A builder of remotely operated underwater vehicles needs a ducted electric thruster for its inspection craft. The vehicles work in harbours and around moorings, where they push against current, reverse often and bump into steelwork. The thruster must take DC power and servo pulses directly, because the vehicle has no room for separate motor controllers. Crews rinse it after a dive and have only a small workshop, so they must be able to renew the parts that wear soonest with hand tools. It always runs submerged.

| Item | Target or limit |
|---|---|
| Supply | 48 V DC, 870 W |
| Static thrust | 167 N forward; usable reverse thrust |
| Propeller speed | 3,000 rpm at full power, to suit the vehicle's thrust control |
| Environment | sea water, 30 m deep (3 bar), IP68 |
| Duty | continuous at full power under water |
| Size, without cable | at most 145 mm across, 180 mm long |
| Mass | at most 1.6 kg |
| Knock | 200 N sideways anywhere on the duct, no lasting bend |
| Jammed propeller | 4 N·m, no damage |
| Wearing parts | 500 h between changes |
| Vehicle mount | existing lined split clamp, 69 mm bore, 20 mm wide |
| Vehicle cable | 7.4 mm polyurethane jacket; two 2.5 mm² power cores and a signal pair |
| Volume | 300 a year |
| Factory cost | at most €650 |

# The design

**What 870 W must do**

I start with the water. A duct of 114 mm bore has an area of 0.0102 m², so 167 N asks for a jet of √(167 / (1025 × 0.0102)) = 4.0 m/s and an ideal power of ½ × 167 × 4.0 = 334 W. A motor of 2.2 N·m at 3,000 rpm gives 690 W at the shaft. The propeller and duct then have to turn 48% of that into ideal jet power. That is plausible for a small unit, but only a tank test settles it. The other 180 W is heat.

The clamp fixes the pod at 69 mm outside. A frameless stator 60 mm across and 35 mm long fits in that. At 2.2 N·m its 38 mm rotor works at 2.2 / (2π × 0.019² × 0.035) = 28 kPa of shear, which suits a motor cooled through its shell. The alternative is a 4:1 gear and a faster motor. The stack could shrink to about 9 mm, but the gear would take much of that length back and would add losses, noise and cost. I drive the propeller directly.

**Keeping the sea out of the motor**

A flooded motor needs no shaft seal, but its magnets, windings and bearings would all have to live in salt water, and the controller would still need a dry room. A magnetic coupling seals perfectly, but it needs a second set of magnets for 4 N·m and wet bearings for the propeller. With the cost limit in mind, I leave it out. I choose a dry pod with two 12 × 20 × 5 lip seals in tandem, both open to the sea, with grease between them. They are rated for 5 and 10 bar, against 3 bar at depth.

Lips wear a track, so they run on a hard-chromed sleeve and not on the shaft. The crew takes off the nut, propeller, pin, shim and retainer, then changes seals and sleeve together. An O-ring seals the sleeve to the shaft.

The pod is four shells: rear cap, rear ring, barrel and nose. Each joint is a fine thread behind a pilot with a radial O-ring, so no screws cross the seal. The barrel is thinnest under its front O-ring groove, at 1.28 mm, where 3 bar gives 0.3 × 65 / (2 × 1.28) = 7.6 MPa. The cap is thinnest in the corner of its thread relief, at 1.26 mm. Even a flat clamped plate of that thickness would see 0.75 × 0.3 × 30.1² / 1.26² = 128 MPa, well inside the 240 MPa at which 6061-T6 yields.

**Heat**

The stator slips into the barrel with 0.04 mm of play on diameter. If that gap held air, all 180 W crossing it would cost about 23 K. Heat-conducting epoxy brings this below 1 K, so the stator is bonded over the full seat. The clamp covers 20 mm of the 33.5 mm of plain barrel and leaves the rest to the water. The controller board lies behind the motor on the rear ring, and a 1 mm silicone pad squeezed to 0.8 mm carries its heat into the aluminium.

**Thrust and torque through the shaft**

Forward thrust pushes the shaft into the pod, and so does the sea: 0.3 × π/4 × 12² = 34 N. The nose bearing, a 6000, takes 201 N even if I credit the duct with nothing. In reverse the rear bearing's spring adds 62 N, so full thrust near the surface would make 229 N. With an equivalent load near 350 N and a catalogue rating of about 4.6 kN, its life is (4600 / 350)³ million turns, or about 12,600 h. A shoulder and a circlip hold it both ways. A 608 floats at the rear on a wave spring, so that heat can lengthen the shaft freely.

The bullet nut, at 2.5 N·m, clamps propeller, shim, sleeve and bearing against the shaft's collar with about 1.6 kN. A 3 mm cross pin takes the torque. At 4 N·m each end of it carries 501 N, or 71 MPa in shear. The shaft is weakest at the pin's hole, where clamping and torque combine to about 124 MPa. I therefore ask for cold-drawn 316 with a yield of at least 380 MPa. On the stator side, a dog on the rear ring sees 34 MPa in shear even without help from the epoxy.

**Propeller and duct**

The propeller is 112 mm across in the 114 mm throat, 1 mm clear all round. Its three broad blades have symmetric sections, which give up some forward efficiency for thrust in reverse.

The duct is acetal, which is light and does not corrode. It swells in water, though, so the screws do not clamp it. Each screw clamps a steel sleeve 4.1 mm long against the end of a strut, and the duct has 0.2 mm of room under the head.

Four 6 mm struts carry the duct from the nose, leaning 23° toward the outlet. The worst knock is at the outlet rim, 57 mm beyond the strut ends. If only the two struts in line with it work, each takes about 128 N across its end, and 128 × 38.6 mm over a section modulus of 21.2 mm³ gives 233 MPa. That passes in the same cold-drawn 316 as the shaft. Thicker struts would be tougher but would block more of the inlet, so I stay at 6 mm. Each strut stands one diameter deep in the nose, so that its M4 stud bears no bending.

**Making 300 a year**

Every €3,000 of tooling puts €10 on each thruster in the first year. Moulds and dies for several shells would eat the budget, so all shells are turned from 6061 bar or tube, and the duct from acetal tube. The propeller is milled from bar. All wet aluminium is hard anodised. Stainless joints in it get barrier paste or thread lock. The motor comes as a wound stator and a magnet rotor, and bearings, seals and fasteners are standard.

**Cable and wiring**

The cable enters through the side of the rear ring. The penetrator is screwed in empty, then its nut squeezes a rubber sleeve onto the jacket, so the cable never twists. The bay is too low for plugs that bear the 33 A peak, so five power leads end in ring lugs on 50 A screw terminals. Three motor leads pass through a window in the ring's bulkhead. The vehicle's command pair and the winding thermistor use small keyed plugs.

**Order of assembly**

The rear ring goes into the barrel first, then the stator on wet epoxy, turned until its notch takes the dog. The nose is built up separately with armature, seals and propeller, then screwed on. The cable follows through the side, then pad, board and cap from the rear. A port in the rear ring allows a vacuum leak test. Struts and duct go on last. The propeller still comes out through the outlet for service.

**Check against the brief**

- Supply: wired for 48 V and about 18 A; whether motor and controller together reach the 690 / 870 = 79% that this asks for has to be measured.
- Servo pulses: the board has a plug for them, but the firmware isn't part of this design; it must be written and tested before release.
- Thrust, forward and reverse: to be tested in a tank.
- Speed: the motor is rated for 3,000 rpm at 2.2 N·m; whether the propeller takes just that torque is to be tested.
- Depth and IP68: the shells are strong enough; tightness is to be tested at 4.5 bar.
- Continuous duty: winding and controller temperatures are to be tested.
- Size: met, 130.9 mm across the duct's screw heads (limit 145 mm) and 163.5 mm long (limit 180 mm).
- Mass: met. The budget is 1,350 g; my sum by groups is nearer 1,425 g, against a limit of 1,600 g.
- Knock: the struts pass by calculation, at 233 MPa of the 380 MPa yield with the load on the rim; whether the acetal rim, about 1.4 mm thick at its edge, takes it without lasting harm is to be tested. About 330 N there would start to bend a strut, so a dropped vehicle will damage them.
- Jammed propeller: met for the torque, with 124 MPa in the shaft, or about 145 MPa with the side force of one jammed tip (yield 380 MPa), and about 69 MPa at a blade root (yield 240 MPa). Stalled at 33 A, the motor also heats up; how soon the firmware must cut the current is to be worked out. Debris that also wedges a blade along the axis loads shaft and blade harder, and that is to be tested.
- Wearing parts: 500 h for the seals is to be tested; changing them and their sleeve is work for hand tools.
- Clamp and cable: met, with a plain 69 mm barrel and a gland for 7.4 mm.
- Volume: about six a week, by processes that need no moulds or dies; the machine hours for each set are still to be worked out.
- Cost: not costed. Turned shells, the bought motor and the plain lip seals serve it, but prices for all pieces and the assembly must be summed against €650 before release.

One trade-off and one hazard remain. Nose and cap have no spanner flats, so they need a pin spanner in the strut sockets, before the struts are bonded in, and a rubber-lined cup. There is no anode either, so a scratch through the anodising will corrode until someone sees it. That stays open: the pod needs an anode of its own, or a bond to the vehicle's anodes, if it has any, which I have to ask the buyer.

design.py (build123d, millimetres) builds the pieces and their assembly, and ends with product, the parts list, where each made piece names the folder of its shop programs. Its other words: bodies: what moves as one, the first standing still; joins: how the copies of a body hold; joints: a tree, each at 0 in the pose drawn; flexible: thin and springy; cables: drawn only; order: each copy with the way it comes from, and how far; show: about six seconds of the product at work; stands: false if it is held, hung or bolted down; mounted: what a wall, door or bench holds; part_of: the larger machine; carries: the load of its use; yearly: how many are made in a year; spec: the ratings, loads, sizes and flows of such a product; drives: what moves each axis; tolerances: datums, sizes and fits that matter, by piece. Part 1 of 2:

FILE: design.py
"""Ducted underwater thruster, 870 W at 48 V: a dry motor pod with its speed controller, and a propeller in a duct on four struts."""

import math
from functools import cache

from build123d import *


# Names that end in _Z are heights above the crown of the rear cap, with the outlet upward.
OVERALL_D, OVERALL_Z = 130.6, 163.5
VOLTS, WATTS, THRUST = 48, 870, 167
LEAD_IN = 0.3
COAT = 0.03  # hard anodising, of which half grows outward; it covers all aluminium that the sea reaches, and sizes are those before it

# Pod: rear cap, rear ring, barrel and nose
POD_D = 69
RING_Z, BARREL_Z, NOSE_Z, SHOULDER_Z, NOSE_TIP_Z = 14, 25.5, 59, 64, 109
SEAM = 0.25  # chamfers that make the two rear seams
NOSE_SEAM = 0.1
CAP_DOME_R, CAP_CORNER_R = 200, 11
NOSE_KNEE, NOSE_TIP_D = (28.6, 83.5), 24  # the shoulder's arc runs into the cone's arc at the knee

# Each shell joint is a dry, greased fine thread behind an anodised pilot with a radial O-ring, squeezed by a fifth
FINE_PITCH, RELIEF_W, RELIEF_DEPTH = 0.75, 1.1, 0.55
CORD, GLAND_W, GLAND_DEPTH, PILOT_PLAY, PILOT_TAPER = 1.5, 2, 1.2, 0.1, 0.5  # the coats take 0.06 of the play
SHELL_PILOT_D, SHELL_THREAD_D, SHELL_PILOT_L, SHELL_SPIGOT_L, SHELL_GLAND_AT = 65, 64, 4.2, 10, 2.2
CAP_PILOT_D, CAP_THREAD_D, CAP_PILOT_L, CAP_SPIGOT_L, CAP_GLAND_AT = 62, 60, 3.6, 7.6, 1.7
CAP_FLOOR_Z, CAP_FLOOR_D = 3.2, 49
NOSE_ROOM_D, NOSE_BOSS_D, NOSE_BOSS_Z, NOSE_FLOOR_Z = 62, 33, 71.5, 77  # the bearing's boss stands inside the end turns

# Frameless motor, 12 slots and 14 poles
STATOR_D, STATOR_BORE, STACK_L = 60, 39, 35
STATOR_SEAT_D = 60.04  # a slip fit, filled with heat-conducting epoxy along the whole barrel
DOG_W, DOG_H, DOG_D, DOG_LEAD_IN, DOG_PLAY = 3, 2.5, 59.7, 0.5, 0.2  # a dog on the rear ring stands in a notch of the stack, and clocks the leads to their window
DOG_NOTCH_L = 3.5  # only the first ten laminations are notched, so that the yoke stays whole in the rest of the stack
STATOR_Z = BARREL_Z + SHELL_SPIGOT_L
SLOTS, TOOTH_W, SHOE_T, SLOT_MOUTH, YOKE_T, END_TURN = 12, 4.6, 1.2, 1.8, 2.5, 5
POLES, MAGNET_T, MAGNET_ARC, CAN_T, AIR_GAP = 14, 2.5, 22, 0.3, 0.5
ROTOR_D = STATOR_BORE - 2 * AIR_GAP
ROTOR_CORE_D = ROTOR_D - 2 * (CAN_T + MAGNET_T)
KEY_W, KEY_L, KEYWAY_DEPTH = 4, 20, 2.5  # DIN 6885 A

# Bearings, both of clearance C3: a 6000 in the nose locates the shaft, a 608 floats in the rear ring on a wave spring
NOSE_BEARING, NOSE_BEARING_Z = (10, 26, 8), 74  # bore, outside, width
REAR_BEARING, REAR_BEARING_Z = (8, 22, 7), 27.5
SEAT_GRIP = 0.004  # k5 on both journals
BALL_SHARE, RING_SHARE = 0.28, 0.3  # of a bearing's outside less its bore: a ball, and each ring with its shoulder
SPRING_ROOM, BOSS_D, BOSS_TOP_Z = 1.5, 27, 34
BORE_CLIP_GROOVE, BORE_CLIP_T = (27.2, 1.3), 1.2  # DIN 472 26: diameter and width
BORE_CLIP_D, CLIP_GAP = 22.4, 2  # the free edge
SHIELD_ROOM_D, SHIELD_ROOM_L, PASSAGE_D = 22, 0.4, 13

# Two pressure lip seals in tandem, both open toward the sea, with grease between them, under a threaded retainer
SEAL_BORE, SEAL_D, SEAL_W, SEAL_Z, SPACER_D, SPACER_L, SPACER_BORE = 12, 20, 5, 92.4, 19.9, 2, 16
RETAINER_Z = SEAL_Z + 2 * SEAL_W + SPACER_L
RETAINER_D, RETAINER_BORE, PIN_HOLE_D, PIN_HOLE_DEPTH, PIN_HOLE_R = 22, 12.6, 2, 2.5, 8.4

# The lips run on a hard-chromed sleeve, which is changed with them. Through it the bullet nut clamps the nose bearing to the shaft's collar
TRACK_Z, CHROME = NOSE_BEARING_Z + NOSE_BEARING[2], 0.05
TRACK_D, TRACK_BORE, TRACK_END_BORE = SEAL_BORE - 2 * CHROME, 10, 8.1
TRACK_CONE_D, TRACK_CONE_L = 10.2, 2.4  # DIN 3760: the lips slide on over a cone of 20 degrees
TRACK_REAMED_Z, TRACK_DRILL = 105.8, (9.8, 106.5)  # the drill's diameter, and where it ends

# Propeller
HUB_D, HUB_Z, HUB_L = 21, 110, 30
PROP_D, BLADES, BLADE_Z, BLADE_PITCH, BLADE_AZIMUTH = 112, 3, 124, 126, 92
EDGE_R, ROOT_R = 0.35, 3
# radius, half the angle that the blade spans, thickness; the sections are symmetric, for thrust both ways
BLADE_ROWS = [(HUB_D / 2 + ROOT_R, 32, 4.2), (20, 30.8, 3.6), (27, 29, 3.1), (34, 27, 2.6), (41, 24.9, 2.2), (47, 23, 1.8), (51.5, 21.5, 1.5), (54.5, 20.2, 1.3), (56.5, 18.4, 1.2)]
PROP_SEAT_D, PROP_BORE = 7.98, 8 + COAT  # the bore is anodised too
DRIVE_PIN_D, DRIVE_PIN_L, DRIVE_PIN_Z = 3, 14, 114.5
PIN_SLOT_W, PIN_SLOT_L, PIN_SLOT_DEPTH = 3.1, 17.2, 6.6
SHIM_D, SHIM_BORE, SHIM_T, SHIM_SEAT_D = 14, 8, 1, 14.5  # DIN 988, sunk in the hub; it spreads the load of the sleeve's narrow end
WASHER_D, WASHER_BORE, WASHER_T, WASHER_SEAT_D, WASHER_PROUD = 16, 8.4, 1.6, 16.5, 0.2  # ISO 7089 M8, sunk in the hub

# Bullet nut, tightened to 2.5 N m
NUT_Z = HUB_Z + HUB_L + WASHER_PROUD
NUT_L, NUT_BAND, NUT_TIP_R, NUT_TIP_ANGLE, NUT_FLATS, NUT_AZIMUTH = 16.6, 3.3, 3, 27, 19, -45
NUT_THREAD, NUT_PITCH, NUT_ENGAGED, NUT_TAP_DEPTH, NUT_DRILL_DEPTH = 8, 1.25, 8, 10, 12

# Shaft, of cold-drawn bar with a yield of 380 MPa or more
SHAFT_Z, SHAFT_END_Z = REAR_BEARING_Z + LEAD_IN, NUT_Z + NUT_ENGAGED
ROTOR_BORE, ROTOR_PLAY, COLLAR_D = 12, 0.03, 13.5
TRACK_SEAT_D, TRACK_SEAT_TOP_Z, TRACK_GLAND = 9.98, 105.4, (8.4, 101.6, 1.4)  # an O-ring seals the sleeve to the shaft: diameter, from, width
SHAFT_RELIEF = (6.4, 2.5, 139)  # under the nut's thread: diameter, width, where the thread starts
UNDERCUT = (0.2, 1.1)  # at the ground shoulders: depth, width

# Duct
DUCT_Z, DUCT_BELLY_Z, DUCT_BELLY_R = 99, 115.5, 185
THROAT_D, FLARE_Z, OUTLET_D, MOUTH_D = 114, 153, 115.2, 126
LIP_R, RIM_R = 0.7, 0.4

# Struts, of cold-drawn bar, lean toward the outlet; places on them are measured from where their axes meet
STRUTS, STRUT_AZIMUTH, STRUT_LEAN, STRUT_APEX_Z = 4, 65, 23, 81.3
STRUT_D, STRUT_FOOT, STRUT_END, HEAD_SEAT, HEAD_SEAT_D = 6, 19.5, 64.1, 68.2, 8
STRUT_L = STRUT_END - STRUT_FOOT
STRUT_SOCKET_D, STRUT_SOCKET_L = 6.05, 7  # the plain bar stands a diameter deep in the nose, so that the stud bears no bending
STRUT_EDGE, DUCT_HOLE_D, LAND_W, LAND_SAG = 0.1, 5, 6, 0.03
SLEEVE_D, SLEEVE_BORE, SWELL_ROOM = 4.97, 4.1, 0.2  # each screw, at 0.8 N m, clamps a sleeve of cold-drawn bar, on which the duct can swell in water
SLEEVE_L, HEAD_FLOOR = HEAD_SEAT - STRUT_END, HEAD_SEAT - SWELL_ROOM
STRUT_THREAD, STRUT_PITCH, STUD_L, STUD_RELIEF_D, DUCT_SCREW_L = 4, 0.7, 6, 3.1, 12  # a stud at the foot, a tapped hole at the end
FOOT_TAP_DEPTH, FOOT_DRILL_DEPTH, END_TAP_DEPTH, END_DRILL_DEPTH = 7.1, 8.2, 9, 11

# Rear ring: the electronics bay lies under its bulkhead, the end turns above it
BAY_D, LUG_Z, PAD_ROOM, BULKHEAD_TOP_Z, WELL_D = 56, 24, 0.8, 28.5, 57
LUG_R, PAD_SEAT_D, MILLED_R = 3, 55.6, 3.2
RING_AZIMUTH = 30
PORT_Z = (RING_Z + BARREL_Z) / 2
PORT_AZIMUTH, PORT_THREAD, PORT_FLAT, PORT_GLAND_D, PORT_GLAND_L, PORT_MOUTH = 90, 8, 34, 8.5, 1.6, 0.4  # cable entry, whose mouth is wider than its radial O-ring
PLUG_AZIMUTH, PLUG_THREAD, PLUG_PITCH, PLUG_L, PLUG_SEAT, PLUG_GLAND_D = 115, 4, 0.7, 4, 32, 6.5  # leak test port
SMALL_CORD, SMALL_GLAND_DEPTH = 1, 0.78

# Penetrator, tightened to 1.5 N m while it is empty; heights are above the ring's flat. Its nut, run down to the stop,
# squeezes a rubber sleeve onto the jacket, which seals and grips the cable without turning it
PORT_COLLAR_D, PORT_COLLAR_L, PORT_HEAD_D, PORT_HEAD_TOP, PORT_FLATS, PORT_TOP = 11.2, 0.8, 17.5, 4.2, 16, 11
PORT_BORE, PORT_EDGE, PORT_THREAD_L = 5.6, 0.15, PORT_FLAT - BAY_D / 2 - 0.3
JACKET_BORE, JACKET_END, GRIP_D, GRIP_L, GRIP_SQUEEZE = 7.7, 2, 11, 7, 1
PORT_NUT_THREAD, PORT_NUT_DEPTH, PORT_NUT_END, PORT_NUT_FLATS_L, PORT_NUT_FLARE = 14, 6.3, 3, 5, 2.2  # the cable bends over the flare
CABLE_D, CABLE_END = 7.4, 51
POWER_CORE, SIGNAL_CORE = (2.6, 1.35, 0), (0.8, 0.5, 2)  # pairs: diameter, to either side of the cable's middle, toward the cap

# Controller board, its parts facing the cap; places are in the board's own plane
BOARD_D, BOARD_T, PAD_T = 55, 1.6, 1
BOARD_SCREW, BOARD_SCREW_PITCH, BOARD_SCREW_L, BOARD_HOLE_D = 2.5, 0.45, 6, 2.7
BOARD_SCREWS = [(side * x, y) for x, y in ((13.5, 19.8), (18.5, -15.3)) for side in (1, -1)]
PORT_BEARING = 175  # bearings are angles in the board's plane: the cable comes in here
NOTCH_FROM, NOTCH_TO, NOTCH_D, NOTCH_R = 167, 209, 47.4, 1  # the board slides in past all cores and leads while they stand along the wall
WINDOW_BEARING, WINDOW_R, WINDOW = 196, 23.4, (8, 13)  # through bulkhead and pad, for the motor's leads
LEAD_D, LEAD_R, LEAD_BEND, LEAD_BEARINGS, SENSOR_BEARING = 2.3, 25.2, 7.5, (199.5, 193.5, 187.5), 205
# The bay is too low for a plug of more than 20 A, so the power leads end in ring lugs on screw terminals: place, and the lug's bearing
SUPPLY_TERMINALS = [((19.1, 13.5), 215), ((20.4, 6.2), 200)]  # plus, minus
PHASE_TERMINALS = [((-7, -16.2), 155), ((1.5, -16.2), 138), ((10, -16.2), 125)]
TERMINAL_D, TERMINAL_H, TERMINAL_SCREW, TERMINAL_PITCH, TERMINAL_SCREW_L, TERMINAL_TAP_DEPTH = 6, 6, 3, 0.5, 5, 5.2
EYE_D, EYE_HOLE_D, EYE_T, EYE_REACH, CRIMP_D, CRIMP_L = 6, 3.2, 0.8, 11, 3.9, 4.5  # DIN 46234 3-2.5
SIGNAL_AT, SENSOR_AT = (-5.5, 20.5), (-9.2, -22.4)  # JST SH
SMALL_L, SMALL_W, SMALL_SOCKET_H, SMALL_PLUG_H, SMALL_PITCH = 4, 2.9, 4.3, 2, 1
BEAD_D, BEAD_L, BEAD_R, BEAD_Z = 2, 3, 23.3, 29.8  # the thermistor lies between two coils, clear above the bulkhead

BOARD_IN_RING = Rot(0, 0, PORT_AZIMUTH + PORT_BEARING - 180) * Rot(0, 180, 0)  # face down
DOG_AZIMUTH = PORT_AZIMUTH + PORT_BEARING - SENSOR_BEARING + 180 - 180 / SLOTS  # behind a tooth, across from the leads

UP = (Align.CENTER, Align.CENTER, Align.MIN)
DOWN = (Align.CENTER, Align.CENTER, Align.MAX)


def sin(degrees):
    return math.sin(math.radians(degrees))


def cos(degrees):
    return math.cos(math.radians(degrees))


def meridian(base=0):
    """The plane of a half section, in which x is the radius and y the height, for a piece whose origin lies at the height base."""
    return Plane(origin=(0, 0, -base), x_dir=(1, 0, 0), z_dir=(0, -1, 0))


def corner(sketch, radius, height):
    """The vertex of a half section that lies nearest to a radius and a height."""
    return sketch.vertices().sort_by_distance((radius, height, 0))[0]


def section(base, *corners):
    """A half section through corners (diameter, height); a third number chamfers that corner."""
    with BuildSketch(meridian(base)) as half:
        with BuildLine():
            Polyline(*[(d / 2, z) for d, z, *_ in corners], close=True)
        make_face()
        for d, z, size in (c for c in corners if len(c) == 3):
            chamfer(corner(half, d / 2, z), size)
    return half.sketch


def band(base, d1, d2, z, width):
    """The half section of a groove or ring between two diameters, from z upward."""
    return section(base, (d1, z), (d2, z), (d2, z + width), (d1, z + width))


def gland(base, pilot_d, z):
    """The groove for an O-ring whose middle lies at z."""
    return band(base, pilot_d - 2 * GLAND_DEPTH, POD_D, z - GLAND_W / 2, GLAND_W)


def outer_relief(base, thread_d, z):
    return band(base, thread_d - 2 * RELIEF_DEPTH, thread_d + 0.4, z, RELIEF_W)


def inner_relief(base, thread_d, z):
    return band(base, thread_d - 0.4, thread_d + 0.2, z, RELIEF_W)


def drill_point(d):
    """The length of a 140 degree drill's point."""
    return d / 2 * cos(70) / sin(70)


def tap_drill(d, pitch):
    return round(d - pitch + 0.01, 1)


def tapped_hole(d, pitch, tap_depth, drill_depth):
    """What a blind tapped hole takes away, from z = 0 downward."""
    core = tap_drill(d, pitch)
    with BuildPart() as hole:
        revolve(section(0, (0, 0), (d, 0), (d, -tap_depth), (core, -tap_depth), (core, -drill_depth), (0, -drill_depth - drill_point(core))), Axis.Z)
    return hole.part


def strut_axes(base=0, first=0):
    """A place on each strut's axis, at the apex, with +Z outward."""
    return [Pos(0, 0, STRUT_APEX_Z - base) * Rot(0, 0, first + k * 360 / STRUTS) * Rot(0, 90 - STRUT_LEAN, 0) for k in range(STRUTS)]


def radial(azimuth, radius):
    """A place in the rear ring's band, with +Z outward."""
    return Pos(0, 0, PORT_Z - RING_Z) * Rot(0, 0, azimuth) * Rot(0, 90, 0) * Pos(0, 0, radius)


# ---------------------------------------------------------------- duct and struts


def duct_outside(z):
    """The duct's outer radius at a height."""
    return OVERALL_D / 2 - DUCT_BELLY_R + math.sqrt(DUCT_BELLY_R**2 - (z - DUCT_BELLY_Z) ** 2)


def land(side):
    """The upper (1) or lower (-1) edge of the cone in the bell mouth on which the struts' ends bear squarely."""
    along, across = STRUT_END + LAND_SAG, side * LAND_W / 2
    return along * cos(STRUT_LEAN) - across * sin(STRUT_LEAN), STRUT_APEX_Z + along * sin(STRUT_LEAN) + across * cos(STRUT_LEAN)


THROAT_Z = land(1)[1] + (land(1)[0] - THROAT_D / 2) * sin(STRUT_LEAN) / (1 - cos(STRUT_LEAN))


def duct_section():
    lip, rim = (duct_outside(DUCT_Z), DUCT_Z), (duct_outside(OVERALL_Z), OVERALL_Z)
    with BuildSketch(meridian(DUCT_Z)) as half:
        with BuildLine():
            ThreePointArc(lip, (OVERALL_D / 2, DUCT_BELLY_Z), rim)
            Polyline(rim, (OUTLET_D / 2, OVERALL_Z), (THROAT_D / 2, FLARE_Z), (THROAT_D / 2, THROAT_Z))
            TangentArc((THROAT_D / 2, THROAT_Z), land(1), tangent=(0, -1))
            cone = Line(land(1), land(-1))
            TangentArc(land(-1), (MOUTH_D / 2, DUCT_Z), tangent=cone % 1)
            Line((MOUTH_D / 2, DUCT_Z), lip)
        make_face()
        fillet([corner(half, *lip), corner(half, MOUTH_D / 2, DUCT_Z)], LIP_R)
        fillet([corner(half, *rim), corner(half, OUTLET_D / 2, OVERALL_Z)], RIM_R)
    return half.sketch


def make_duct():
    with BuildPart() as duct:
        revolve(duct_section(), Axis.Z)
        with Locations(*strut_axes(DUCT_Z)):
            with Locations((0, 0, HEAD_FLOOR)):
                Cylinder(DUCT_HOLE_D / 2, 8, align=DOWN, mode=Mode.SUBTRACT)
                Cylinder(HEAD_SEAT_D / 2, 8, align=UP, mode=Mode.SUBTRACT)
    return duct.part


def strut_section():
    return section(0, (0, -STUD_L), (STRUT_THREAD, -STUD_L, 0.45), (STRUT_THREAD, 0), (STRUT_D, 0, LEAD_IN), (STRUT_D, STRUT_L, STRUT_EDGE), (0, STRUT_L))


def make_strut():
    with BuildPart() as strut:
        revolve(strut_section(), Axis.Z)
        revolve(band(0, STUD_RELIEF_D, STRUT_D, -RELIEF_W, RELIEF_W), Axis.Z, mode=Mode.SUBTRACT)
        with Locations((0, 0, STRUT_L)):
            add(tapped_hole(STRUT_THREAD, STRUT_PITCH, END_TAP_DEPTH, END_DRILL_DEPTH), mode=Mode.SUBTRACT)
    return strut.part


def make_duct_sleeve():
    with BuildPart() as sleeve:
        revolve(band(0, SLEEVE_BORE, SLEEVE_D, 0, SLEEVE_L), Axis.Z)
    return sleeve.part


# ---------------------------------------------------------------- pod

NOSE_THREAD_Z = (NOSE_Z + SHELL_PILOT_L + 0.5, NOSE_Z + SHELL_SPIGOT_L)
BARREL_THREAD_Z = (BARREL_Z + SHELL_PILOT_L + 0.5, STATOR_Z)
CAP_THREAD_Z = (RING_Z - CAP_SPIGOT_L, RING_Z - CAP_PILOT_L - 0.3)


def nose_section():
    inside = [
        (RETAINER_D, NOSE_TIP_Z), (RETAINER_D, RETAINER_Z), (SEAL_D, RETAINER_Z), (SEAL_D, SEAL_Z), (PASSAGE_D, SEAL_Z),
        (PASSAGE_D, TRACK_Z + SHIELD_ROOM_L), (SHIELD_ROOM_D, TRACK_Z + SHIELD_ROOM_L), (SHIELD_ROOM_D, TRACK_Z),
        (NOSE_BEARING[1], TRACK_Z), (NOSE_BEARING[1], NOSE_BOSS_Z), (NOSE_ROOM_D, NOSE_BOSS_Z),
        (NOSE_ROOM_D, NOSE_THREAD_Z[1] + RELIEF_W), (SHELL_THREAD_D, NOSE_THREAD_Z[1] + RELIEF_W),
        (SHELL_THREAD_D, NOSE_THREAD_Z[0]), (SHELL_PILOT_D, NOSE_THREAD_Z[0]), (SHELL_PILOT_D, NOSE_Z),
    ]
    with BuildSketch(meridian(NOSE_Z)) as half:
        with BuildLine():
            shoulder = TangentArc((POD_D / 2, SHOULDER_Z), NOSE_KNEE, tangent=(0, 1))
            TangentArc(NOSE_KNEE, (NOSE_TIP_D / 2, NOSE_TIP_Z), tangent=shoulder % 1)
            Polyline((NOSE_TIP_D / 2, NOSE_TIP_Z), *[(d / 2, z) for d, z in inside], (POD_D / 2, NOSE_Z), (POD_D / 2, SHOULDER_Z))
        make_face()
        chamfer(corner(half, POD_D / 2, NOSE_Z), NOSE_SEAM)
        chamfer([corner(half, d / 2, z) for d, z in ((SEAL_D, RETAINER_Z), (NOSE_BEARING[1], NOSE_BOSS_Z), (SHELL_PILOT_D, NOSE_Z))], 0.4)
    return half.sketch


def make_nose():
    groove_d, groove_w = BORE_CLIP_GROOVE
    with BuildPart() as nose:
        revolve(nose_section(), Axis.Z)
        revolve(inner_relief(NOSE_Z, SHELL_THREAD_D, NOSE_THREAD_Z[1]), Axis.Z, mode=Mode.SUBTRACT)
        revolve(inner_relief(NOSE_Z, RETAINER_D, RETAINER_Z), Axis.Z, mode=Mode.SUBTRACT)
        revolve(band(NOSE_Z, SEAL_D, groove_d, NOSE_BEARING_Z - groove_w, groove_w), Axis.Z, mode=Mode.SUBTRACT)
        revolve(band(NOSE_Z, NOSE_BOSS_D, WELL_D, NOSE_BOSS_Z, NOSE_FLOOR_Z - NOSE_BOSS_Z), Axis.Z, mode=Mode.SUBTRACT)  # well for the end turns
        with Locations(*strut_axes(NOSE_Z)):
            with Locations((0, 0, STRUT_FOOT)):  # blind, so that no strut hole opens into the dry room
                Cylinder(STRUT_SOCKET_D / 2, STRUT_SOCKET_L, align=UP, mode=Mode.SUBTRACT)
                add(tapped_hole(STRUT_THREAD, STRUT_PITCH, FOOT_TAP_DEPTH, FOOT_DRILL_DEPTH), mode=Mode.SUBTRACT)
    return nose.part


def barrel_section():
    pilot_d = SHELL_PILOT_D - PILOT_PLAY
    pilot_end, spigot_end = NOSE_Z + SHELL_PILOT_L, NOSE_Z + SHELL_SPIGOT_L
    return section(
        BARREL_Z, (POD_D, BARREL_Z, SEAM), (POD_D, NOSE_Z, NOSE_SEAM), (pilot_d, NOSE_Z), (pilot_d, pilot_end - PILOT_TAPER),
        (SHELL_THREAD_D, pilot_end), (SHELL_THREAD_D, spigot_end, 0.5), (STATOR_SEAT_D, spigot_end, 0.5), (STATOR_SEAT_D, STATOR_Z + RELIEF_W, LEAD_IN),
        (SHELL_THREAD_D, STATOR_Z + RELIEF_W), (SHELL_THREAD_D, BARREL_THREAD_Z[0]), (SHELL_PILOT_D, BARREL_THREAD_Z[0]), (SHELL_PILOT_D, BARREL_Z, 0.4),
    )


def make_barrel():
    with BuildPart() as barrel:
        revolve(barrel_section(), Axis.Z)
        revolve(gland(BARREL_Z, SHELL_PILOT_D, NOSE_Z + SHELL_GLAND_AT), Axis.Z, mode=Mode.SUBTRACT)
        revolve(outer_relief(BARREL_Z, SHELL_THREAD_D, NOSE_Z + SHELL_PILOT_L), Axis.Z, mode=Mode.SUBTRACT)
        revolve(inner_relief(BARREL_Z, SHELL_THREAD_D, STATOR_Z), Axis.Z, mode=Mode.SUBTRACT)
    return barrel.part


def ring_section():
    """As turned, with the collar that the stator's dog is milled from."""
    low_pilot, high_pilot = CAP_PILOT_D - PILOT_PLAY, SHELL_PILOT_D - PILOT_PLAY
    foot, spring_z = RING_Z - CAP_SPIGOT_L, REAR_BEARING_Z - SPRING_ROOM
    return section(
        RING_Z, (0, LUG_Z), (BAY_D, LUG_Z), (BAY_D, foot, LEAD_IN), (CAP_THREAD_D, foot, 0.5), (CAP_THREAD_D, RING_Z - CAP_PILOT_L),
        (low_pilot, RING_Z - CAP_PILOT_L, LEAD_IN), (low_pilot, RING_Z), (POD_D, RING_Z, SEAM), (POD_D, BARREL_Z, SEAM), (high_pilot, BARREL_Z),
        (high_pilot, BARREL_Z + SHELL_PILOT_L - PILOT_TAPER), (SHELL_THREAD_D, BARREL_Z + SHELL_PILOT_L), (SHELL_THREAD_D, STATOR_Z, 0.5),
        (DOG_D, STATOR_Z), (DOG_D, STATOR_Z + DOG_H, LEAD_IN), (WELL_D, STATOR_Z + DOG_H, LEAD_IN),
        (WELL_D, BOSS_TOP_Z), (REAR_BEARING[1], BOSS_TOP_Z, 0.5), (REAR_BEARING[1], spring_z), (0, spring_z),
    )


def pad_seat(inset=0):
    """The outline of the thermal pad's recess, which leaves a lug under each board screw."""
    with BuildSketch() as seat:
        Circle(PAD_SEAT_D / 2)
        for x, y in BOARD_SCREWS:
            with Locations(Pos(x, y) * Rot(0, 0, math.degrees(math.atan2(y, x)))):
                SlotCenterPoint((LUG_R, 0), (0, 0), 2 * LUG_R, mode=Mode.SUBTRACT)
        offset(amount=-MILLED_R)
        offset(amount=MILLED_R - inset)
    return seat.sketch


def window():
    with BuildSketch() as opening:
        with PolarLocations(WINDOW_R, 1, WINDOW_BEARING):
            RectangleRounded(*WINDOW, MILLED_R)
    return opening.sketch


LUG_FACE = Plane(Pos(0, 0, LUG_Z - RING_Z) * BOARD_IN_RING)  # the board's underside


def make_rear_ring():
    with BuildPart() as ring:
        revolve(ring_section(), Axis.Z)
        revolve(gland(RING_Z, SHELL_PILOT_D, BARREL_Z + SHELL_GLAND_AT), Axis.Z, mode=Mode.SUBTRACT)
        revolve(gland(RING_Z, CAP_PILOT_D, RING_Z - CAP_GLAND_AT), Axis.Z, mode=Mode.SUBTRACT)
        revolve(outer_relief(RING_Z, SHELL_THREAD_D, BARREL_Z + SHELL_PILOT_L), Axis.Z, mode=Mode.SUBTRACT)
        revolve(outer_relief(RING_Z, CAP_THREAD_D, RING_Z - CAP_PILOT_L - RELIEF_W), Axis.Z, mode=Mode.SUBTRACT)
        revolve(band(RING_Z, BOSS_D, WELL_D, BULKHEAD_TOP_Z, BOSS_TOP_Z - BULKHEAD_TOP_Z), Axis.Z, mode=Mode.SUBTRACT)  # well for the end turns
        with BuildSketch(Plane.YZ.rotated((0, 0, DOG_AZIMUTH))) as flanks:
            with Locations((0, STATOR_Z - RING_Z)):
                Rectangle(DOG_W, DOG_H, align=(Align.CENTER, Align.MIN))
            chamfer(flanks.vertices().group_by(Axis.Y)[-1], DOG_LEAD_IN)
        dog = extrude(amount=POD_D / 2, mode=Mode.PRIVATE) & ring.part
        split(bisect_by=Plane.XY.offset(STATOR_Z - RING_Z), keep=Keep.BOTTOM)
        add(dog)
        extrude(LUG_FACE * pad_seat(), -PAD_ROOM, mode=Mode.SUBTRACT)
        with BuildSketch(LUG_FACE):
            add(window())
            with Locations(*BOARD_SCREWS):
                Circle(BOARD_SCREW / 2)
        extrude(amount=LUG_Z - BULKHEAD_TOP_Z, mode=Mode.SUBTRACT)
        with Locations(radial(PORT_AZIMUTH, PORT_FLAT)):
            Box(2 * (BARREL_Z - RING_Z), POD_D, 2, align=UP, mode=Mode.SUBTRACT)
            Cone(PORT_GLAND_D / 2, PORT_GLAND_D / 2 + PORT_MOUTH, PORT_MOUTH, align=DOWN, mode=Mode.SUBTRACT)
            Cylinder(PORT_GLAND_D / 2, PORT_GLAND_L, align=DOWN, mode=Mode.SUBTRACT)
            Cylinder(PORT_THREAD / 2, PORT_FLAT - BAY_D / 2 + 0.5, align=DOWN, mode=Mode.SUBTRACT)
        with Locations(radial(PLUG_AZIMUTH, PLUG_SEAT)):
            Cylinder(HEAD_SEAT_D / 2, 4, align=UP, mode=Mode.SUBTRACT)
            Cylinder(PLUG_GLAND_D / 2, SMALL_GLAND_DEPTH, align=DOWN, mode=Mode.SUBTRACT)
            Cylinder(PLUG_THREAD / 2, PLUG_SEAT - BAY_D / 2 + 0.5, align=DOWN, mode=Mode.SUBTRACT)
    return ring.part


def cap_section():
    relief_z = CAP_THREAD_Z[0] - RELIEF_W
    sweep = math.degrees(math.asin((POD_D / 2 - CAP_CORNER_R) / (CAP_DOME_R - CAP_CORNER_R)))
    blend = (CAP_DOME_R * sin(sweep), CAP_DOME_R * (1 - cos(sweep)))
    flank = (POD_D / 2, blend[1] + CAP_CORNER_R * cos(sweep))
    inside = [(CAP_PILOT_D, RING_Z), (CAP_PILOT_D, CAP_THREAD_Z[1]), (CAP_THREAD_D, CAP_THREAD_Z[1]), (CAP_THREAD_D, relief_z),
              (CAP_THREAD_D - 2, relief_z), (CAP_FLOOR_D, CAP_FLOOR_Z), (0, CAP_FLOOR_Z)]
    with BuildSketch(meridian()) as half:
        with BuildLine():
            dome = TangentArc((0, 0), blend, tangent=(1, 0))
            TangentArc(blend, flank, tangent=dome % 1)
            Polyline(flank, (POD_D / 2, RING_Z), *[(d / 2, z) for d, z in inside], (0, 0))
        make_face()
        chamfer(corner(half, POD_D / 2, RING_Z), SEAM)
        chamfer(corner(half, CAP_PILOT_D / 2, RING_Z), 0.4)
    return half.sketch


def make_rear_cap():
    with BuildPart() as cap:
        revolve(cap_section(), Axis.Z)
        revolve(inner_relief(0, CAP_THREAD_D, CAP_THREAD_Z[0] - RELIEF_W), Axis.Z, mode=Mode.SUBTRACT)
    return cap.part


def retainer_section():
    return section(RETAINER_Z, (RETAINER_BORE, RETAINER_Z, LEAD_IN), (RETAINER_D, RETAINER_Z, 0.5), (RETAINER_D, NOSE_TIP_Z, 0.5), (RETAINER_BORE, NOSE_TIP_Z, LEAD_IN))


def make_seal_retainer():
    with BuildPart() as retainer:
        revolve(retainer_section(), Axis.Z)
        with Locations((0, 0, NOSE_TIP_Z - RETAINER_Z)):
            with PolarLocations(PIN_HOLE_R, 2):  # for a pin spanner
                Cylinder(PIN_HOLE_D / 2, PIN_HOLE_DEPTH, align=DOWN, mode=Mode.SUBTRACT)
    return retainer.part


def spacer_section():
    return section(0, (SPACER_BORE, 0), (SPACER_D, 0, LEAD_IN), (SPACER_D, SPACER_L, LEAD_IN), (SPACER_BORE, SPACER_L))


def make_seal_spacer():
    with BuildPart() as spacer:
        revolve(spacer_section(), Axis.Z)
    return spacer.part


def penetrator_section():
    floor = PORT_TOP - GRIP_L
    return section(
        0, (PORT_BORE, -PORT_THREAD_L, LEAD_IN), (PORT_THREAD, -PORT_THREAD_L, 0.5), (PORT_THREAD, 0), (PORT_COLLAR_D, 0, 0.1), (PORT_COLLAR_D, PORT_COLLAR_L),
        (PORT_HEAD_D, PORT_COLLAR_L, LEAD_IN), (PORT_HEAD_D, PORT_HEAD_TOP, LEAD_IN), (PORT_NUT_THREAD, PORT_HEAD_TOP), (PORT_NUT_THREAD, PORT_TOP, 0.5),
        (GRIP_D, PORT_TOP, LEAD_IN), (GRIP_D, floor), (JACKET_BORE, floor), (JACKET_BORE, JACKET_END), (PORT_BORE, JACKET_END, PORT_EDGE),
    )


def make_penetrator():
    with BuildPart() as body:
        revolve(penetrator_section(), Axis.Z)
        revolve(band(0, PORT_THREAD - 2 * RELIEF_DEPTH, PORT_THREAD, -PORT_GLAND_L, PORT_GLAND_L), Axis.Z, mode=Mode.SUBTRACT)  # the O-ring's groove
        revolve(outer_relief(0, PORT_NUT_THREAD, PORT_HEAD_TOP), Axis.Z, mode=Mode.SUBTRACT)
        Box(PORT_FLATS, 2 * PORT_HEAD_D, 4 * PORT_TOP, mode=Mode.INTERSECT)
    return body.part


def penetrator_nut_section():
    """Its origin lies on the face that stops on the penetrator's rim."""
    with BuildSketch(meridian()) as half:
        with BuildLine():
            corners = [(PORT_NUT_THREAD, -PORT_NUT_DEPTH), (PORT_HEAD_D, -PORT_NUT_DEPTH), (PORT_HEAD_D, PORT_NUT_END), (JACKET_BORE, PORT_NUT_END), (JACKET_BORE, 0), (PORT_NUT_THREAD, 0)]
            Polyline(*[(d / 2, z) for d, z in corners], close=True)
        make_face()
        fillet(corner(half, JACKET_BORE / 2, PORT_NUT_END), PORT_NUT_FLARE)
        chamfer([corner(half, PORT_HEAD_D / 2, z) for z in (-PORT_NUT_DEPTH, PORT_NUT_END)], LEAD_IN)
    return half.sketch


def make_penetrator_nut():
    with BuildPart() as nut:
        revolve(penetrator_nut_section(), Axis.Z)
        revolve(inner_relief(0, PORT_NUT_THREAD, -RELIEF_W), Axis.Z, mode=Mode.SUBTRACT)
        with Locations((0, 0, PORT_NUT_END)), GridLocations(2 * PORT_FLATS, 0, 2, 1):
            Box(PORT_FLATS, PORT_HEAD_D, PORT_NUT_FLATS_L, align=DOWN, mode=Mode.SUBTRACT)
    return nut.part


# ---------------------------------------------------------------- shaft, propeller and nut

REAR_SHOULDER_Z, COLLAR_Z = REAR_BEARING_Z + REAR_BEARING[2], STATOR_Z + STACK_L
KEY_Z = STATOR_Z + STACK_L / 2
# ground seats: diameter, from, to
JOURNALS = [
    (REAR_BEARING[0] + SEAT_GRIP, SHAFT_Z, REAR_SHOULDER_Z), (ROTOR_BORE - ROTOR_PLAY, REAR_SHOULDER_Z, COLLAR_Z),
    (NOSE_BEARING[0] + SEAT_GRIP, NOSE_BEARING_Z, TRACK_Z - LEAD_IN), (TRACK_SEAT_D, TRACK_Z - LEAD_IN, TRACK_SEAT_TOP_Z),
]
# grooves: diameter, from, width
SHAFT_GROOVES = [
    (REAR_BEARING[0] - 2 * UNDERCUT[0], REAR_SHOULDER_Z - UNDERCUT[1], UNDERCUT[1]), (ROTOR_BORE - 2 * UNDERCUT[0], COLLAR_Z - UNDERCUT[1], UNDERCUT[1]),
    (NOSE_BEARING[0] - 2 * UNDERCUT[0], NOSE_BEARING_Z, UNDERCUT[1]), TRACK_GLAND,
    (SHAFT_RELIEF[0], SHAFT_RELIEF[2] - SHAFT_RELIEF[1], SHAFT_RELIEF[1]),
]


def shaft_section(stock=0):
    """stock: what is left on the diameter of the journals, to be ground."""
    rear, rotor, front, track = (d + stock for d, _, _ in JOURNALS)
    step_z, thread_z = JOURNALS[2][2], SHAFT_RELIEF[2]
    return section(
        SHAFT_Z, (0, SHAFT_Z), (rear, SHAFT_Z, 0.5), (rear, REAR_SHOULDER_Z), (rotor, REAR_SHOULDER_Z, LEAD_IN), (rotor, COLLAR_Z),
        (COLLAR_D, COLLAR_Z, 0.2), (COLLAR_D, NOSE_BEARING_Z, 0.2), (front, NOSE_BEARING_Z), (front, step_z), (track, step_z + LEAD_IN),
        (track, TRACK_SEAT_TOP_Z, 0.5), (PROP_SEAT_D, TRACK_SEAT_TOP_Z, 0.4), (PROP_SEAT_D, thread_z - SHAFT_RELIEF[1]),
        (NUT_THREAD, thread_z), (NUT_THREAD, SHAFT_END_Z, 0.8), (0, SHAFT_END_Z),
    )


def make_shaft():
    with BuildPart() as shaft:
        revolve(shaft_section(), Axis.Z)
        for d, z, width in SHAFT_GROOVES:
            revolve(band(SHAFT_Z, d, COLLAR_D, z, width), Axis.Z, mode=Mode.SUBTRACT)
        with BuildSketch(Plane.YZ.offset(ROTOR_BORE / 2 - KEYWAY_DEPTH)):
            with Locations((0, KEY_Z - SHAFT_Z)):
                SlotOverall(KEY_L, KEY_W, rotation=90)
        extrude(amount=KEY_W, mode=Mode.SUBTRACT)
        with Locations((0, 0, DRIVE_PIN_Z - SHAFT_Z)):
            Cylinder(DRIVE_PIN_D / 2, COLLAR_D, rotation=(0, 90, 0), mode=Mode.SUBTRACT)
    return shaft.part


def track_section(stock=0):
    """stock: what is left on the diameter of the lips' track, to be ground."""
    drill_d, drill_z = TRACK_DRILL
    cone_l = TRACK_CONE_L * (TRACK_D + stock - TRACK_CONE_D) / (TRACK_D - TRACK_CONE_D)
    return section(
        TRACK_Z, (TRACK_BORE + 2 * LEAD_IN, TRACK_Z), (TRACK_D + stock, TRACK_Z), (TRACK_D + stock, HUB_Z - cone_l), (TRACK_CONE_D, HUB_Z),
        (TRACK_END_BORE, HUB_Z), (TRACK_END_BORE, drill_z + drill_point(drill_d - TRACK_END_BORE)), (drill_d, drill_z), (drill_d, TRACK_REAMED_Z),
        (TRACK_BORE, TRACK_REAMED_Z), (TRACK_BORE, TRACK_Z + 1),
    )


def make_shaft_sleeve():
    with BuildPart() as sleeve:
        revolve(track_section(), Axis.Z)
    return sleeve.part


def blade_section(radius, half_angle, thickness, swell=0):
    """A lens with round edges, wrapped on the cylinder of that radius along the pitch helix; swell widens it all round, for the root's fillet."""
    climb = math.atan2(BLADE_PITCH, 2 * math.pi * radius)
    reach = math.radians(half_angle) * radius / math.cos(climb) - EDGE_R
    taper = 2 * math.atan2(thickness / 2 - EDGE_R, reach)
    crown, nose = reach / math.sin(taper), EDGE_R + swell

    def wrapped(along, across):
        turn = (along * math.cos(climb) - across * math.sin(climb)) / radius
        return Vector(radius * math.cos(turn), radius * math.sin(turn), BLADE_Z - HUB_Z + along * math.sin(climb) + across * math.cos(climb))

    steps = [k / 4 - 1 for k in range(9)]
    flank = [((crown + nose) * math.sin(taper * u), (crown + nose) * math.cos(taper * u) - crown * math.cos(taper)) for u in steps]
    edge = [(reach + nose * math.cos((math.pi / 2 - taper) * u), -nose * math.sin((math.pi / 2 - taper) * u)) for u in steps]
    return Wire([Edge.make_spline([wrapped(side * a, side * b) for a, b in run], parameters=steps) for side in (1, -1) for run in (flank, edge)])


@cache
def blade():
    """One blade along +X, from inside the hub to just past the tip."""
    root_r, half_angle, thickness = BLADE_ROWS[0]
    fillet_rows = [(root_r - ROOT_R * sin(a), ROOT_R * (1 - cos(a))) for a in (65, 49, 33, 16, 0)]
    root = [blade_section(r, half_angle, thickness, swell) for r, swell in fillet_rows]
    sunk = blade_section(fillet_rows[0][0] - cos(65), half_angle, thickness, fillet_rows[0][1] + sin(65))
    span = [root[-1], *(blade_section(*row) for row in BLADE_ROWS[1:])]
    skin = [*Shell.make_loft([sunk, *root]).faces(), *Shell.make_loft(span).faces()]
    for end in (sunk, span[-1]):
        back, trailing, face, leading = end.edges()
        skin.append(Face.make_surface_from_curves(back, face.reversed()))
        for edge in (trailing, leading):
            skin.append(Face.make_surface(Wire([edge, Edge.make_line(edge @ 1, edge @ 0)])))
    return Solid(Shell(skin))


def hub_section():
    seat_z = NUT_Z - WASHER_T
    return section(
        HUB_Z, (PROP_BORE, HUB_Z + SHIM_T, LEAD_IN), (SHIM_SEAT_D, HUB_Z + SHIM_T), (SHIM_SEAT_D, HUB_Z), (HUB_D, HUB_Z, 0.2),
        (HUB_D, HUB_Z + HUB_L, 0.2), (WASHER_SEAT_D, HUB_Z + HUB_L), (WASHER_SEAT_D, seat_z), (PROP_BORE, seat_z),
    )


def make_propeller():
    with BuildPart() as propeller:
        with PolarLocations(0, BLADES):
            add(blade())
        Cylinder(PROP_D / 2, HUB_L, align=UP, mode=Mode.INTERSECT)
        revolve(hub_section(), Axis.Z)
        with BuildSketch():
            SlotOverall(PIN_SLOT_L, PIN_SLOT_W)
        extrude(amount=PIN_SLOT_DEPTH, mode=Mode.SUBTRACT)
    return propeller.part


def nut_section():
    """The bullet's outside: a band, an ogive and a round tip."""
    blend = (NUT_TIP_R * sin(NUT_TIP_ANGLE), NUT_L - NUT_TIP_R * (1 - cos(NUT_TIP_ANGLE)))
    with BuildSketch(meridian()) as half:
        with BuildLine():
            tip = TangentArc((0, NUT_L), blend, tangent=(1, 0))
            TangentArc(blend, (HUB_D / 2, NUT_BAND), tangent=tip % 1)
            Polyline((HUB_D / 2, NUT_BAND), (HUB_D / 2, 0), (0, 0), (0, NUT_L))
        make_face()
        chamfer(corner(half, HUB_D / 2, 0), 0.2)
    return half.sketch


def make_bullet_nut():
    with BuildPart() as nut:
        revolve(nut_section(), Axis.Z)
        Box(NUT_FLATS, 2 * HUB_D, 4 * NUT_L, mode=Mode.INTERSECT)
        add(tapped_hole(NUT_THREAD, NUT_PITCH, NUT_TAP_DEPTH, NUT_DRILL_DEPTH), rotation=(180, 0, 0), mode=Mode.SUBTRACT)
    return nut.part


# ---------------------------------------------------------------- controller

TERMINALS = SUPPLY_TERMINALS + PHASE_TERMINALS


def polar_point(radius, bearing, height=0):
    return Vector(radius * cos(bearing), radius * sin(bearing), height)


def board_outline():
    with BuildSketch() as notch:
        Polygon((0, 0), polar_point(BOARD_D, NOTCH_FROM), polar_point(BOARD_D, NOTCH_TO), align=None)
        Circle(NOTCH_D / 2, mode=Mode.SUBTRACT)
        fillet(notch.vertices().sort_by_distance((0, 0, 0))[:2], NOTCH_R)
    with BuildSketch() as outline:
        Circle(BOARD_D / 2)
        add(notch.sketch, mode=Mode.SUBTRACT)
    return outline.sketch


def make_controller_board():
    with BuildPart() as board:
        extrude(board_outline(), BOARD_T)
        with Locations(*BOARD_SCREWS):
            Hole(BOARD_HOLE_D / 2)
    return board.part


def pad_outline():
    with BuildSketch() as outline:
        add(pad_seat(inset=0.4))
        with PolarLocations(WINDOW_R + WINDOW[0] / 2, 1, WINDOW_BEARING):  # open to the rim, so that the pad goes in past the leads
            RectangleRounded(2 * WINDOW[0], WINDOW[1] + 2, MILLED_R, mode=Mode.SUBTRACT)
    return outline.sketch


def make_thermal_pad():
    with BuildPart() as pad:
        extrude(pad_outline(), PAD_T)
    return pad.part


# ---------------------------------------------------------------- bought: motor


def make_stator_core():
    with BuildPart() as core:
        with BuildSketch():
            Circle(STATOR_D / 2 - YOKE_T)
            Circle(STATOR_BORE / 2 + SHOE_T, mode=Mode.SUBTRACT)
            with PolarLocations(STATOR_D / 2.5, SLOTS):
                Rectangle(STATOR_D / 4, TOOTH_W, mode=Mode.SUBTRACT)
            with PolarLocations(STATOR_BORE / 2, SLOTS, 180 / SLOTS):
                Rectangle(4 * SHOE_T, SLOT_MOUTH)
        slots = extrude(amount=STACK_L, mode=Mode.PRIVATE)
        revolve(section(0, (STATOR_BORE, 0), (STATOR_D, 0, LEAD_IN), (STATOR_D, STACK_L, LEAD_IN), (STATOR_BORE, STACK_L)), Axis.Z)
        add(slots, mode=Mode.SUBTRACT)
        with Locations((WELL_D / 2 - DOG_PLAY, 0)):  # the notch for the ring's dog
            Box(DOG_W, DOG_W + DOG_PLAY, DOG_NOTCH_L, align=(Align.MIN, Align.CENTER, Align.MIN), mode=Mode.SUBTRACT)
    return core.part


def make_stator_winding():
    """Twelve tooth coils and the ring of links between them, as one solid without slot liners"""
    inner, outer = STATOR_BORE / 2 + SHOE_T + 0.2, STATOR_D / 2 - YOKE_T - 1.2
    with BuildPart() as coil:
        for radius, rise in ((inner, END_TURN - 1.5), (outer, END_TURN)):
            half_width = radius * sin(180 / SLOTS) / cos(180 / SLOTS) - 0.25
            with BuildSketch(Plane.YZ.offset(radius)):
                with Locations((0, STACK_L / 2)):
                    RectangleRounded(2 * half_width, STACK_L + 2 * rise, half_width - 1.5)
        loft()
        Box(STATOR_D, TOOTH_W, STACK_L, align=UP, mode=Mode.SUBTRACT)
    with BuildPart() as winding:
        with PolarLocations(0, SLOTS):
            add(coil.part)
        revolve(band(0, 2 * outer - 4, 2 * outer + 2, -END_TURN - 0.2, 2), Axis.Z)
    return winding.part


def make_rotor_core():
    with BuildPart() as core:
        with BuildSketch():
            Circle(ROTOR_CORE_D / 2)
            Circle(ROTOR_BORE / 2, mode=Mode.SUBTRACT)
            Rectangle(ROTOR_BORE / 2 - KEYWAY_DEPTH + KEY_W + 0.3, KEY_W, align=(Align.MIN, Align.CENTER), mode=Mode.SUBTRACT)
            with PolarLocations(0, 4, 45):  # lightening windows
                SlotArc(CenterArc((0, 0), ROTOR_CORE_D / 3, -24, 48, mode=Mode.PRIVATE), 5, mode=Mode.SUBTRACT)
        extrude(amount=STACK_L)
    return core.part


def make_magnet():
    with BuildPart() as magnet:
        revolve(band(0, ROTOR_CORE_D, ROTOR_CORE_D + 2 * MAGNET_T, 0, STACK_L), Axis.Z, MAGNET_ARC)
    return magnet.part


def make_magnet_sleeve():
    with BuildPart() as sleeve:
        revolve(band(0, ROTOR_D - 2 * CAN_T, ROTOR_D, 0, STACK_L), Axis.Z)
    return sleeve.part


def make_thermistor():
    with BuildPart() as bead:
        Cylinder(BEAD_D / 2, BEAD_L, align=UP)
        fillet(bead.edges().sort_by(Axis.Z)[-1], 0.5)
    return bead.part


# ---------------------------------------------------------------- bought: bearings, seals and fasteners


def ball_track(bore, outside, width, play=0):
    """The ring that the balls sweep."""
    with BuildSketch(meridian()) as balls:
        with Locations(((bore + outside) / 4, width / 2)):
            Circle(BALL_SHARE * (outside - bore) / 2 + play)
    return balls.sketch


def make_inner_ring(bore, outside, width):
    shoulder = bore + RING_SHARE * (outside - bore)
    with BuildPart() as ring:
        revolve(section(0, (bore, 0, LEAD_IN), (shoulder, 0), (shoulder, width), (bore, width, LEAD_IN)), Axis.Z)
        revolve(ball_track(bore, outside, width, 0.02), Axis.Z, mode=Mode.SUBTRACT)
    return ring.part


def make_outer_ring(bore, outside, width):
    """The outer ring with its shields, and the balls as one ring"""
    shoulder, shield = outside - RING_SHARE * (outside - bore), bore + RING_SHARE * (outside - bore) + 0.4
    with BuildPart() as ring:
        revolve(section(0, (shoulder, 0), (outside, 0, LEAD_IN), (outside, width, LEAD_IN), (shoulder, width)), Axis.Z)
        revolve(ball_track(bore, outside, width), Axis.Z)
        for z in (0.3, width - 0.7):
            revolve(band(0, shield, shoulder, z, 0.4), Axis.Z)
    return ring.part


def make_wave_spring():
    """Three waves, 2.8 high when free, drawn only 0.2 higher than their room"""
    outside, width, strip, rise = REAR_BEARING[1] / 2 - 0.3, 2.8, 0.3, SPRING_ROOM + 0.2
    with BuildPart() as spring:
        for half in (0, 180):
            for angle in range(half, half + 181, 10):
                height = (rise - strip) * (1 - cos(3 * angle)) / 2
                with BuildSketch(meridian(-height).rotated((0, 0, angle))):
                    with Locations((outside, 0)):
                        Rectangle(width, strip, align=(Align.MAX, Align.MIN))
            loft()
    return spring.part


def make_circlip(groove_d, free_d, thickness):
    """An open ring that lies in its groove, with two ears for the pliers on its free side."""
    ear_r = free_d / 2 + math.copysign(0.2, free_d - groove_d)
    with BuildPart() as clip:
        with BuildSketch():
            Circle(max(groove_d, free_d) / 2)
            Circle(min(groove_d, free_d) / 2, mode=Mode.SUBTRACT)
            Rectangle(groove_d, CLIP_GAP, align=(Align.MIN, Align.CENTER), mode=Mode.SUBTRACT)
            with GridLocations(0, CLIP_GAP + 2.6, 1, 2):
                with Locations((math.sqrt(ear_r**2 - (CLIP_GAP / 2 + 1.3) ** 2), 0)):
                    Circle(1.4)
                    Circle(0.6, mode=Mode.SUBTRACT)
        extrude(amount=thickness)
    return clip.part

def make_lip_seal():
    """Open toward +Z, the side of the pressure. The lip is drawn 0.2 into its track and the case 0.1 into its bore; stiffener and garter spring are left out"""
    lip_d, case_d = TRACK_D - 0.4, SEAL_D + 0.2
    with BuildPart() as seal:
        revolve(section(0, (case_d, 0, LEAD_IN), (case_d, SEAL_W, LEAD_IN), (SEAL_D - 2.4, SEAL_W), (SEAL_D - 2.4, 1.2), (SEAL_BORE + 2.6, 1.2), (SEAL_BORE + 2.6, SEAL_W - 0.6),
                        (SEAL_BORE + 0.8, SEAL_W - 0.6), (lip_d, SEAL_W - 1.4), (SEAL_BORE + 1, 1.6), (SEAL_BORE + 1, 0)), Axis.Z)
    return seal.part


def make_cable_seal():
    """As long as before it is squeezed."""
    with BuildPart() as seal:
        revolve(band(0, CABLE_D, GRIP_D, 0, GRIP_L + GRIP_SQUEEZE), Axis.Z)
    return seal.part


def make_o_ring(bore, cord):
    """Round, as before it is squeezed."""
    with BuildPart() as ring:
        Torus((bore + cord) / 2, cord / 2)
    return ring.part


def make_button_screw(length):
    """ISO 7380 M4."""
    with BuildPart() as screw:
        with BuildSketch(meridian()):
            with BuildLine():
                Polyline((1.6, 2.2), (0, 2.2), (0, -length), (1.55, -length), (2, 0.45 - length), (2, 0), (3.8, 0), (3.8, 0.35))
                RadiusArc((3.8, 0.35), (1.6, 2.2), -4.2)
            make_face()
        revolve(axis=Axis.Z)
        with BuildSketch(Plane.XY.offset(2.2)):
            RegularPolygon(1.25, 6, major_radius=False)
        extrude(amount=-1.4, mode=Mode.SUBTRACT)
    return screw.part


def make_cap_screw(d, length):
    """ISO 4762, M2.5 or M3."""
    head_d, key = {2.5: (4.5, 2), 3: (5.5, 2.5)}[d]
    with BuildPart() as screw:
        revolve(section(0, (0, -length), (d, -length, 0.3), (d, 0), (head_d, 0), (head_d, d, 0.2), (0, d)), Axis.Z)
        with BuildSketch(Plane.XY.offset(d)):
            RegularPolygon(key / 2, 6, major_radius=False)
        extrude(amount=-1.3, mode=Mode.SUBTRACT)
    return screw.part


def make_drive_pin():
    with BuildPart() as pin:
        Cylinder(DRIVE_PIN_D / 2, DRIVE_PIN_L, align=UP)
        chamfer(pin.edges().filter_by(GeomType.CIRCLE), LEAD_IN)
    return pin.part


def make_washer():
    with BuildPart() as washer:
        revolve(band(0, WASHER_BORE, WASHER_D, 0, WASHER_T), Axis.Z)
    return washer.part


def make_shim():
    with BuildPart() as shim:
        revolve(band(0, SHIM_BORE, SHIM_D, 0, SHIM_T), Axis.Z)
    return shim.part


def make_key():
    with BuildPart() as key:
        with BuildSketch(Plane.YZ):
            SlotOverall(KEY_L, KEY_W, rotation=90)
        extrude(amount=KEY_W)
    return key.part


# ---------------------------------------------------------------- bought: terminals and plugs


def make_terminal():
    with BuildPart() as terminal:
        Cylinder(TERMINAL_D / 2, TERMINAL_H, align=UP)
        with Locations((0, 0, TERMINAL_H)):
            Hole(TERMINAL_SCREW / 2, TERMINAL_TAP_DEPTH)
    return terminal.part


def make_ring_lug():
    """The eye lies on z = 0, and the lead leaves along +X; the crimp's dent and its shrink sleeve are left out"""
    with BuildPart() as lug:
        with BuildSketch():
            Circle(EYE_D / 2)
            Rectangle(EYE_REACH - CRIMP_L + 1, CRIMP_D - 1, align=(Align.MIN, Align.CENTER))
            Circle(EYE_HOLE_D / 2, mode=Mode.SUBTRACT)
        extrude(amount=EYE_T)
        with BuildSketch(Plane.YZ.offset(EYE_REACH)):
            with Locations((0, CRIMP_D / 2)):
                Circle(CRIMP_D / 2)
                Circle(CRIMP_D / 2 - EYE_T + 0.05, mode=Mode.SUBTRACT)
        extrude(amount=-CRIMP_L)
    return lug.part


def keyed(length, width):
    """A plug's outline: two corners are cut off, so that it goes in one way only."""
    with BuildSketch() as outline:
        Rectangle(length, width)
        chamfer(outline.vertices().group_by(Axis.X)[0], width / 4)
    return outline.sketch


def make_signal_socket():
    with BuildPart() as socket:
        extrude(keyed(SMALL_L, SMALL_W), SMALL_SOCKET_H)
        extrude(Plane.XY.offset(SMALL_SOCKET_H) * keyed(SMALL_L - 1, SMALL_W - 1), -0.7 * SMALL_SOCKET_H, mode=Mode.SUBTRACT)
    return socket.part


def make_signal_plug():
    """Its origin lies on the socket's mouth. The contacts inside are left out"""
    with BuildPart() as plug:
        extrude(keyed(SMALL_L, SMALL_W), SMALL_PLUG_H)
        extrude(keyed(SMALL_L - 0.98, SMALL_W - 0.98), -0.7 * SMALL_SOCKET_H)
    return plug.part


# ---------------------------------------------------------------- places and cables

RING_PLACE = Pos(0, 0, RING_Z) * Rot(0, 0, RING_AZIMUTH)
BOARD_PLACE = Pos(0, 0, LUG_Z) * Rot(0, 0, RING_AZIMUTH) * BOARD_IN_RING
STATOR_PLACE = Pos(0, 0, STATOR_Z) * Rot(0, 0, RING_AZIMUTH + DOG_AZIMUTH)
PORT_PLACE = RING_PLACE * radial(PORT_AZIMUTH, PORT_FLAT)
PLUG_PLACE = RING_PLACE * radial(PLUG_AZIMUTH, PLUG_SEAT)
ROTOR_TURN = Rot(0, 0, BLADE_AZIMUTH)
STRUT_PLACES = strut_axes(0, STRUT_AZIMUTH)
WINDING_END, BEAD_END = LUG_Z - (STATOR_Z - END_TURN - 0.2), LUG_Z - BEAD_Z  # in the board's frame


def on_board(at, height=0, turn=0):
    return BOARD_PLACE * Pos(*at, BOARD_T + height) * Rot(0, 0, turn)


def cable(d, finish, *points):
    """A cable through points (place, direction) given in the board's frame."""
    through = [["pod", list((BOARD_PLACE * Pos(at)).position), list((BOARD_PLACE * Pos(Vector(way).normalized())).position - BOARD_PLACE.position)] for at, way in points]
    return {"d": d, "finish": finish, "through": through}


def wiring():
    port, crimps, small = LUG_Z - PORT_Z, BOARD_T + TERMINAL_H + CRIMP_D / 2, BOARD_T + SMALL_SOCKET_H + SMALL_PLUG_H
    inward, aside, drop, rise = polar_point(-1, PORT_BEARING), polar_point(1, PORT_BEARING - 90), Vector(0, 0, 1), Vector(0, 0, -1)

    def in_port(radius, side=0, height=port):
        return polar_point(radius, PORT_BEARING, height) + aside * side, inward

    def in_lug(at, bearing):
        return Vector(*at, crimps) + polar_point(EYE_REACH, bearing), polar_point(-1, bearing)

    def along_wall(bearing, height, sense):
        return polar_point(BAY_D / 2 - 1, bearing, height), polar_point(sense, bearing + 90)

    def in_plug(at, side):
        return Vector(at[0] + side * SMALL_PITCH / 2, at[1], small), rise

    cables = [cable(CABLE_D, "black rubber", in_port(CABLE_END), in_port(PORT_FLAT + JACKET_END))]
    d, apart, _ = POWER_CORE
    for terminal, side, colour in zip(SUPPLY_TERMINALS, (apart, -apart), ("red", "black")):
        level, _ = in_port(BAY_D / 2 - 17, side, crimps)
        cables.append(cable(d, f"{colour} plastic", in_port(CABLE_END, side), in_port(BAY_D / 2, side), (level, inward), ((-3, level.Y - 0.4, crimps), (1, 0, 0)), in_lug(*terminal)))
    d, apart, toward_cap = SIGNAL_CORE
    for side, colour in ((1, "white"), (-1, "grey")):
        height = small + 5 - side * d * 0.6
        cables.append(cable(
            d, f"{colour} plastic", *[in_port(r, side * apart, port + toward_cap) for r in (CABLE_END, BAY_D / 2)], (in_port(LEAD_R, side * apart, port + toward_cap + 3)[0], drop),
            *[along_wall(bearing, height, -1) for bearing in (PORT_BEARING - 12, 145, 125)], in_plug(SIGNAL_AT, -side),
        ))
    for terminal, bearing, heading, run, colour in zip(PHASE_TERMINALS, LEAD_BEARINGS, (-25, 0, 0), (0, 2.5, 12), ("yellow", "blue", "green")):
        way, over = polar_point(1, heading), polar_point(LEAD_R, bearing, crimps)
        upright = [(polar_point(LEAD_R, bearing, height), drop) for height in (WINDING_END, crimps - LEAD_BEND)]
        level = [(over + way * reach, way) for reach in (LEAD_BEND, LEAD_BEND + run) if run]
        cables.append(cable(LEAD_D, f"{colour} plastic", *upright, *level, in_lug(*terminal)))
    for side in (1, -1):
        bearing, height = SENSOR_BEARING + side * 0.8, small + 4 - side * 0.4
        cables.append(cable(
            0.6, "black plastic", (polar_point(BEAD_R, bearing, BEAD_END), drop), *[(polar_point(LEAD_R, bearing, z), drop) for z in (-PAD_T, small)],
            *[along_wall(SENSOR_BEARING + on, height, 1) for on in (10, 30)], in_plug(SENSOR_AT, -side),
        ))
    return cables


def thread(male, d, pitch, base, z0, z1):
    return {"male": male, "d": d, "pitch": pitch, "from": [0, 0, z0 - base], "to": [0, 0, z1 - base]}


def fits(base, *seats, more=()):
    """seats: diameter, height, tolerance and roughness of round faces on the axis."""
    features = [{"at": [0, 0, z - base], "d": d, "size": size, "ra": ra} for d, z, size, ra in seats]
    return {"general": "ISO 2768-mK", "features": [*features, *more]}
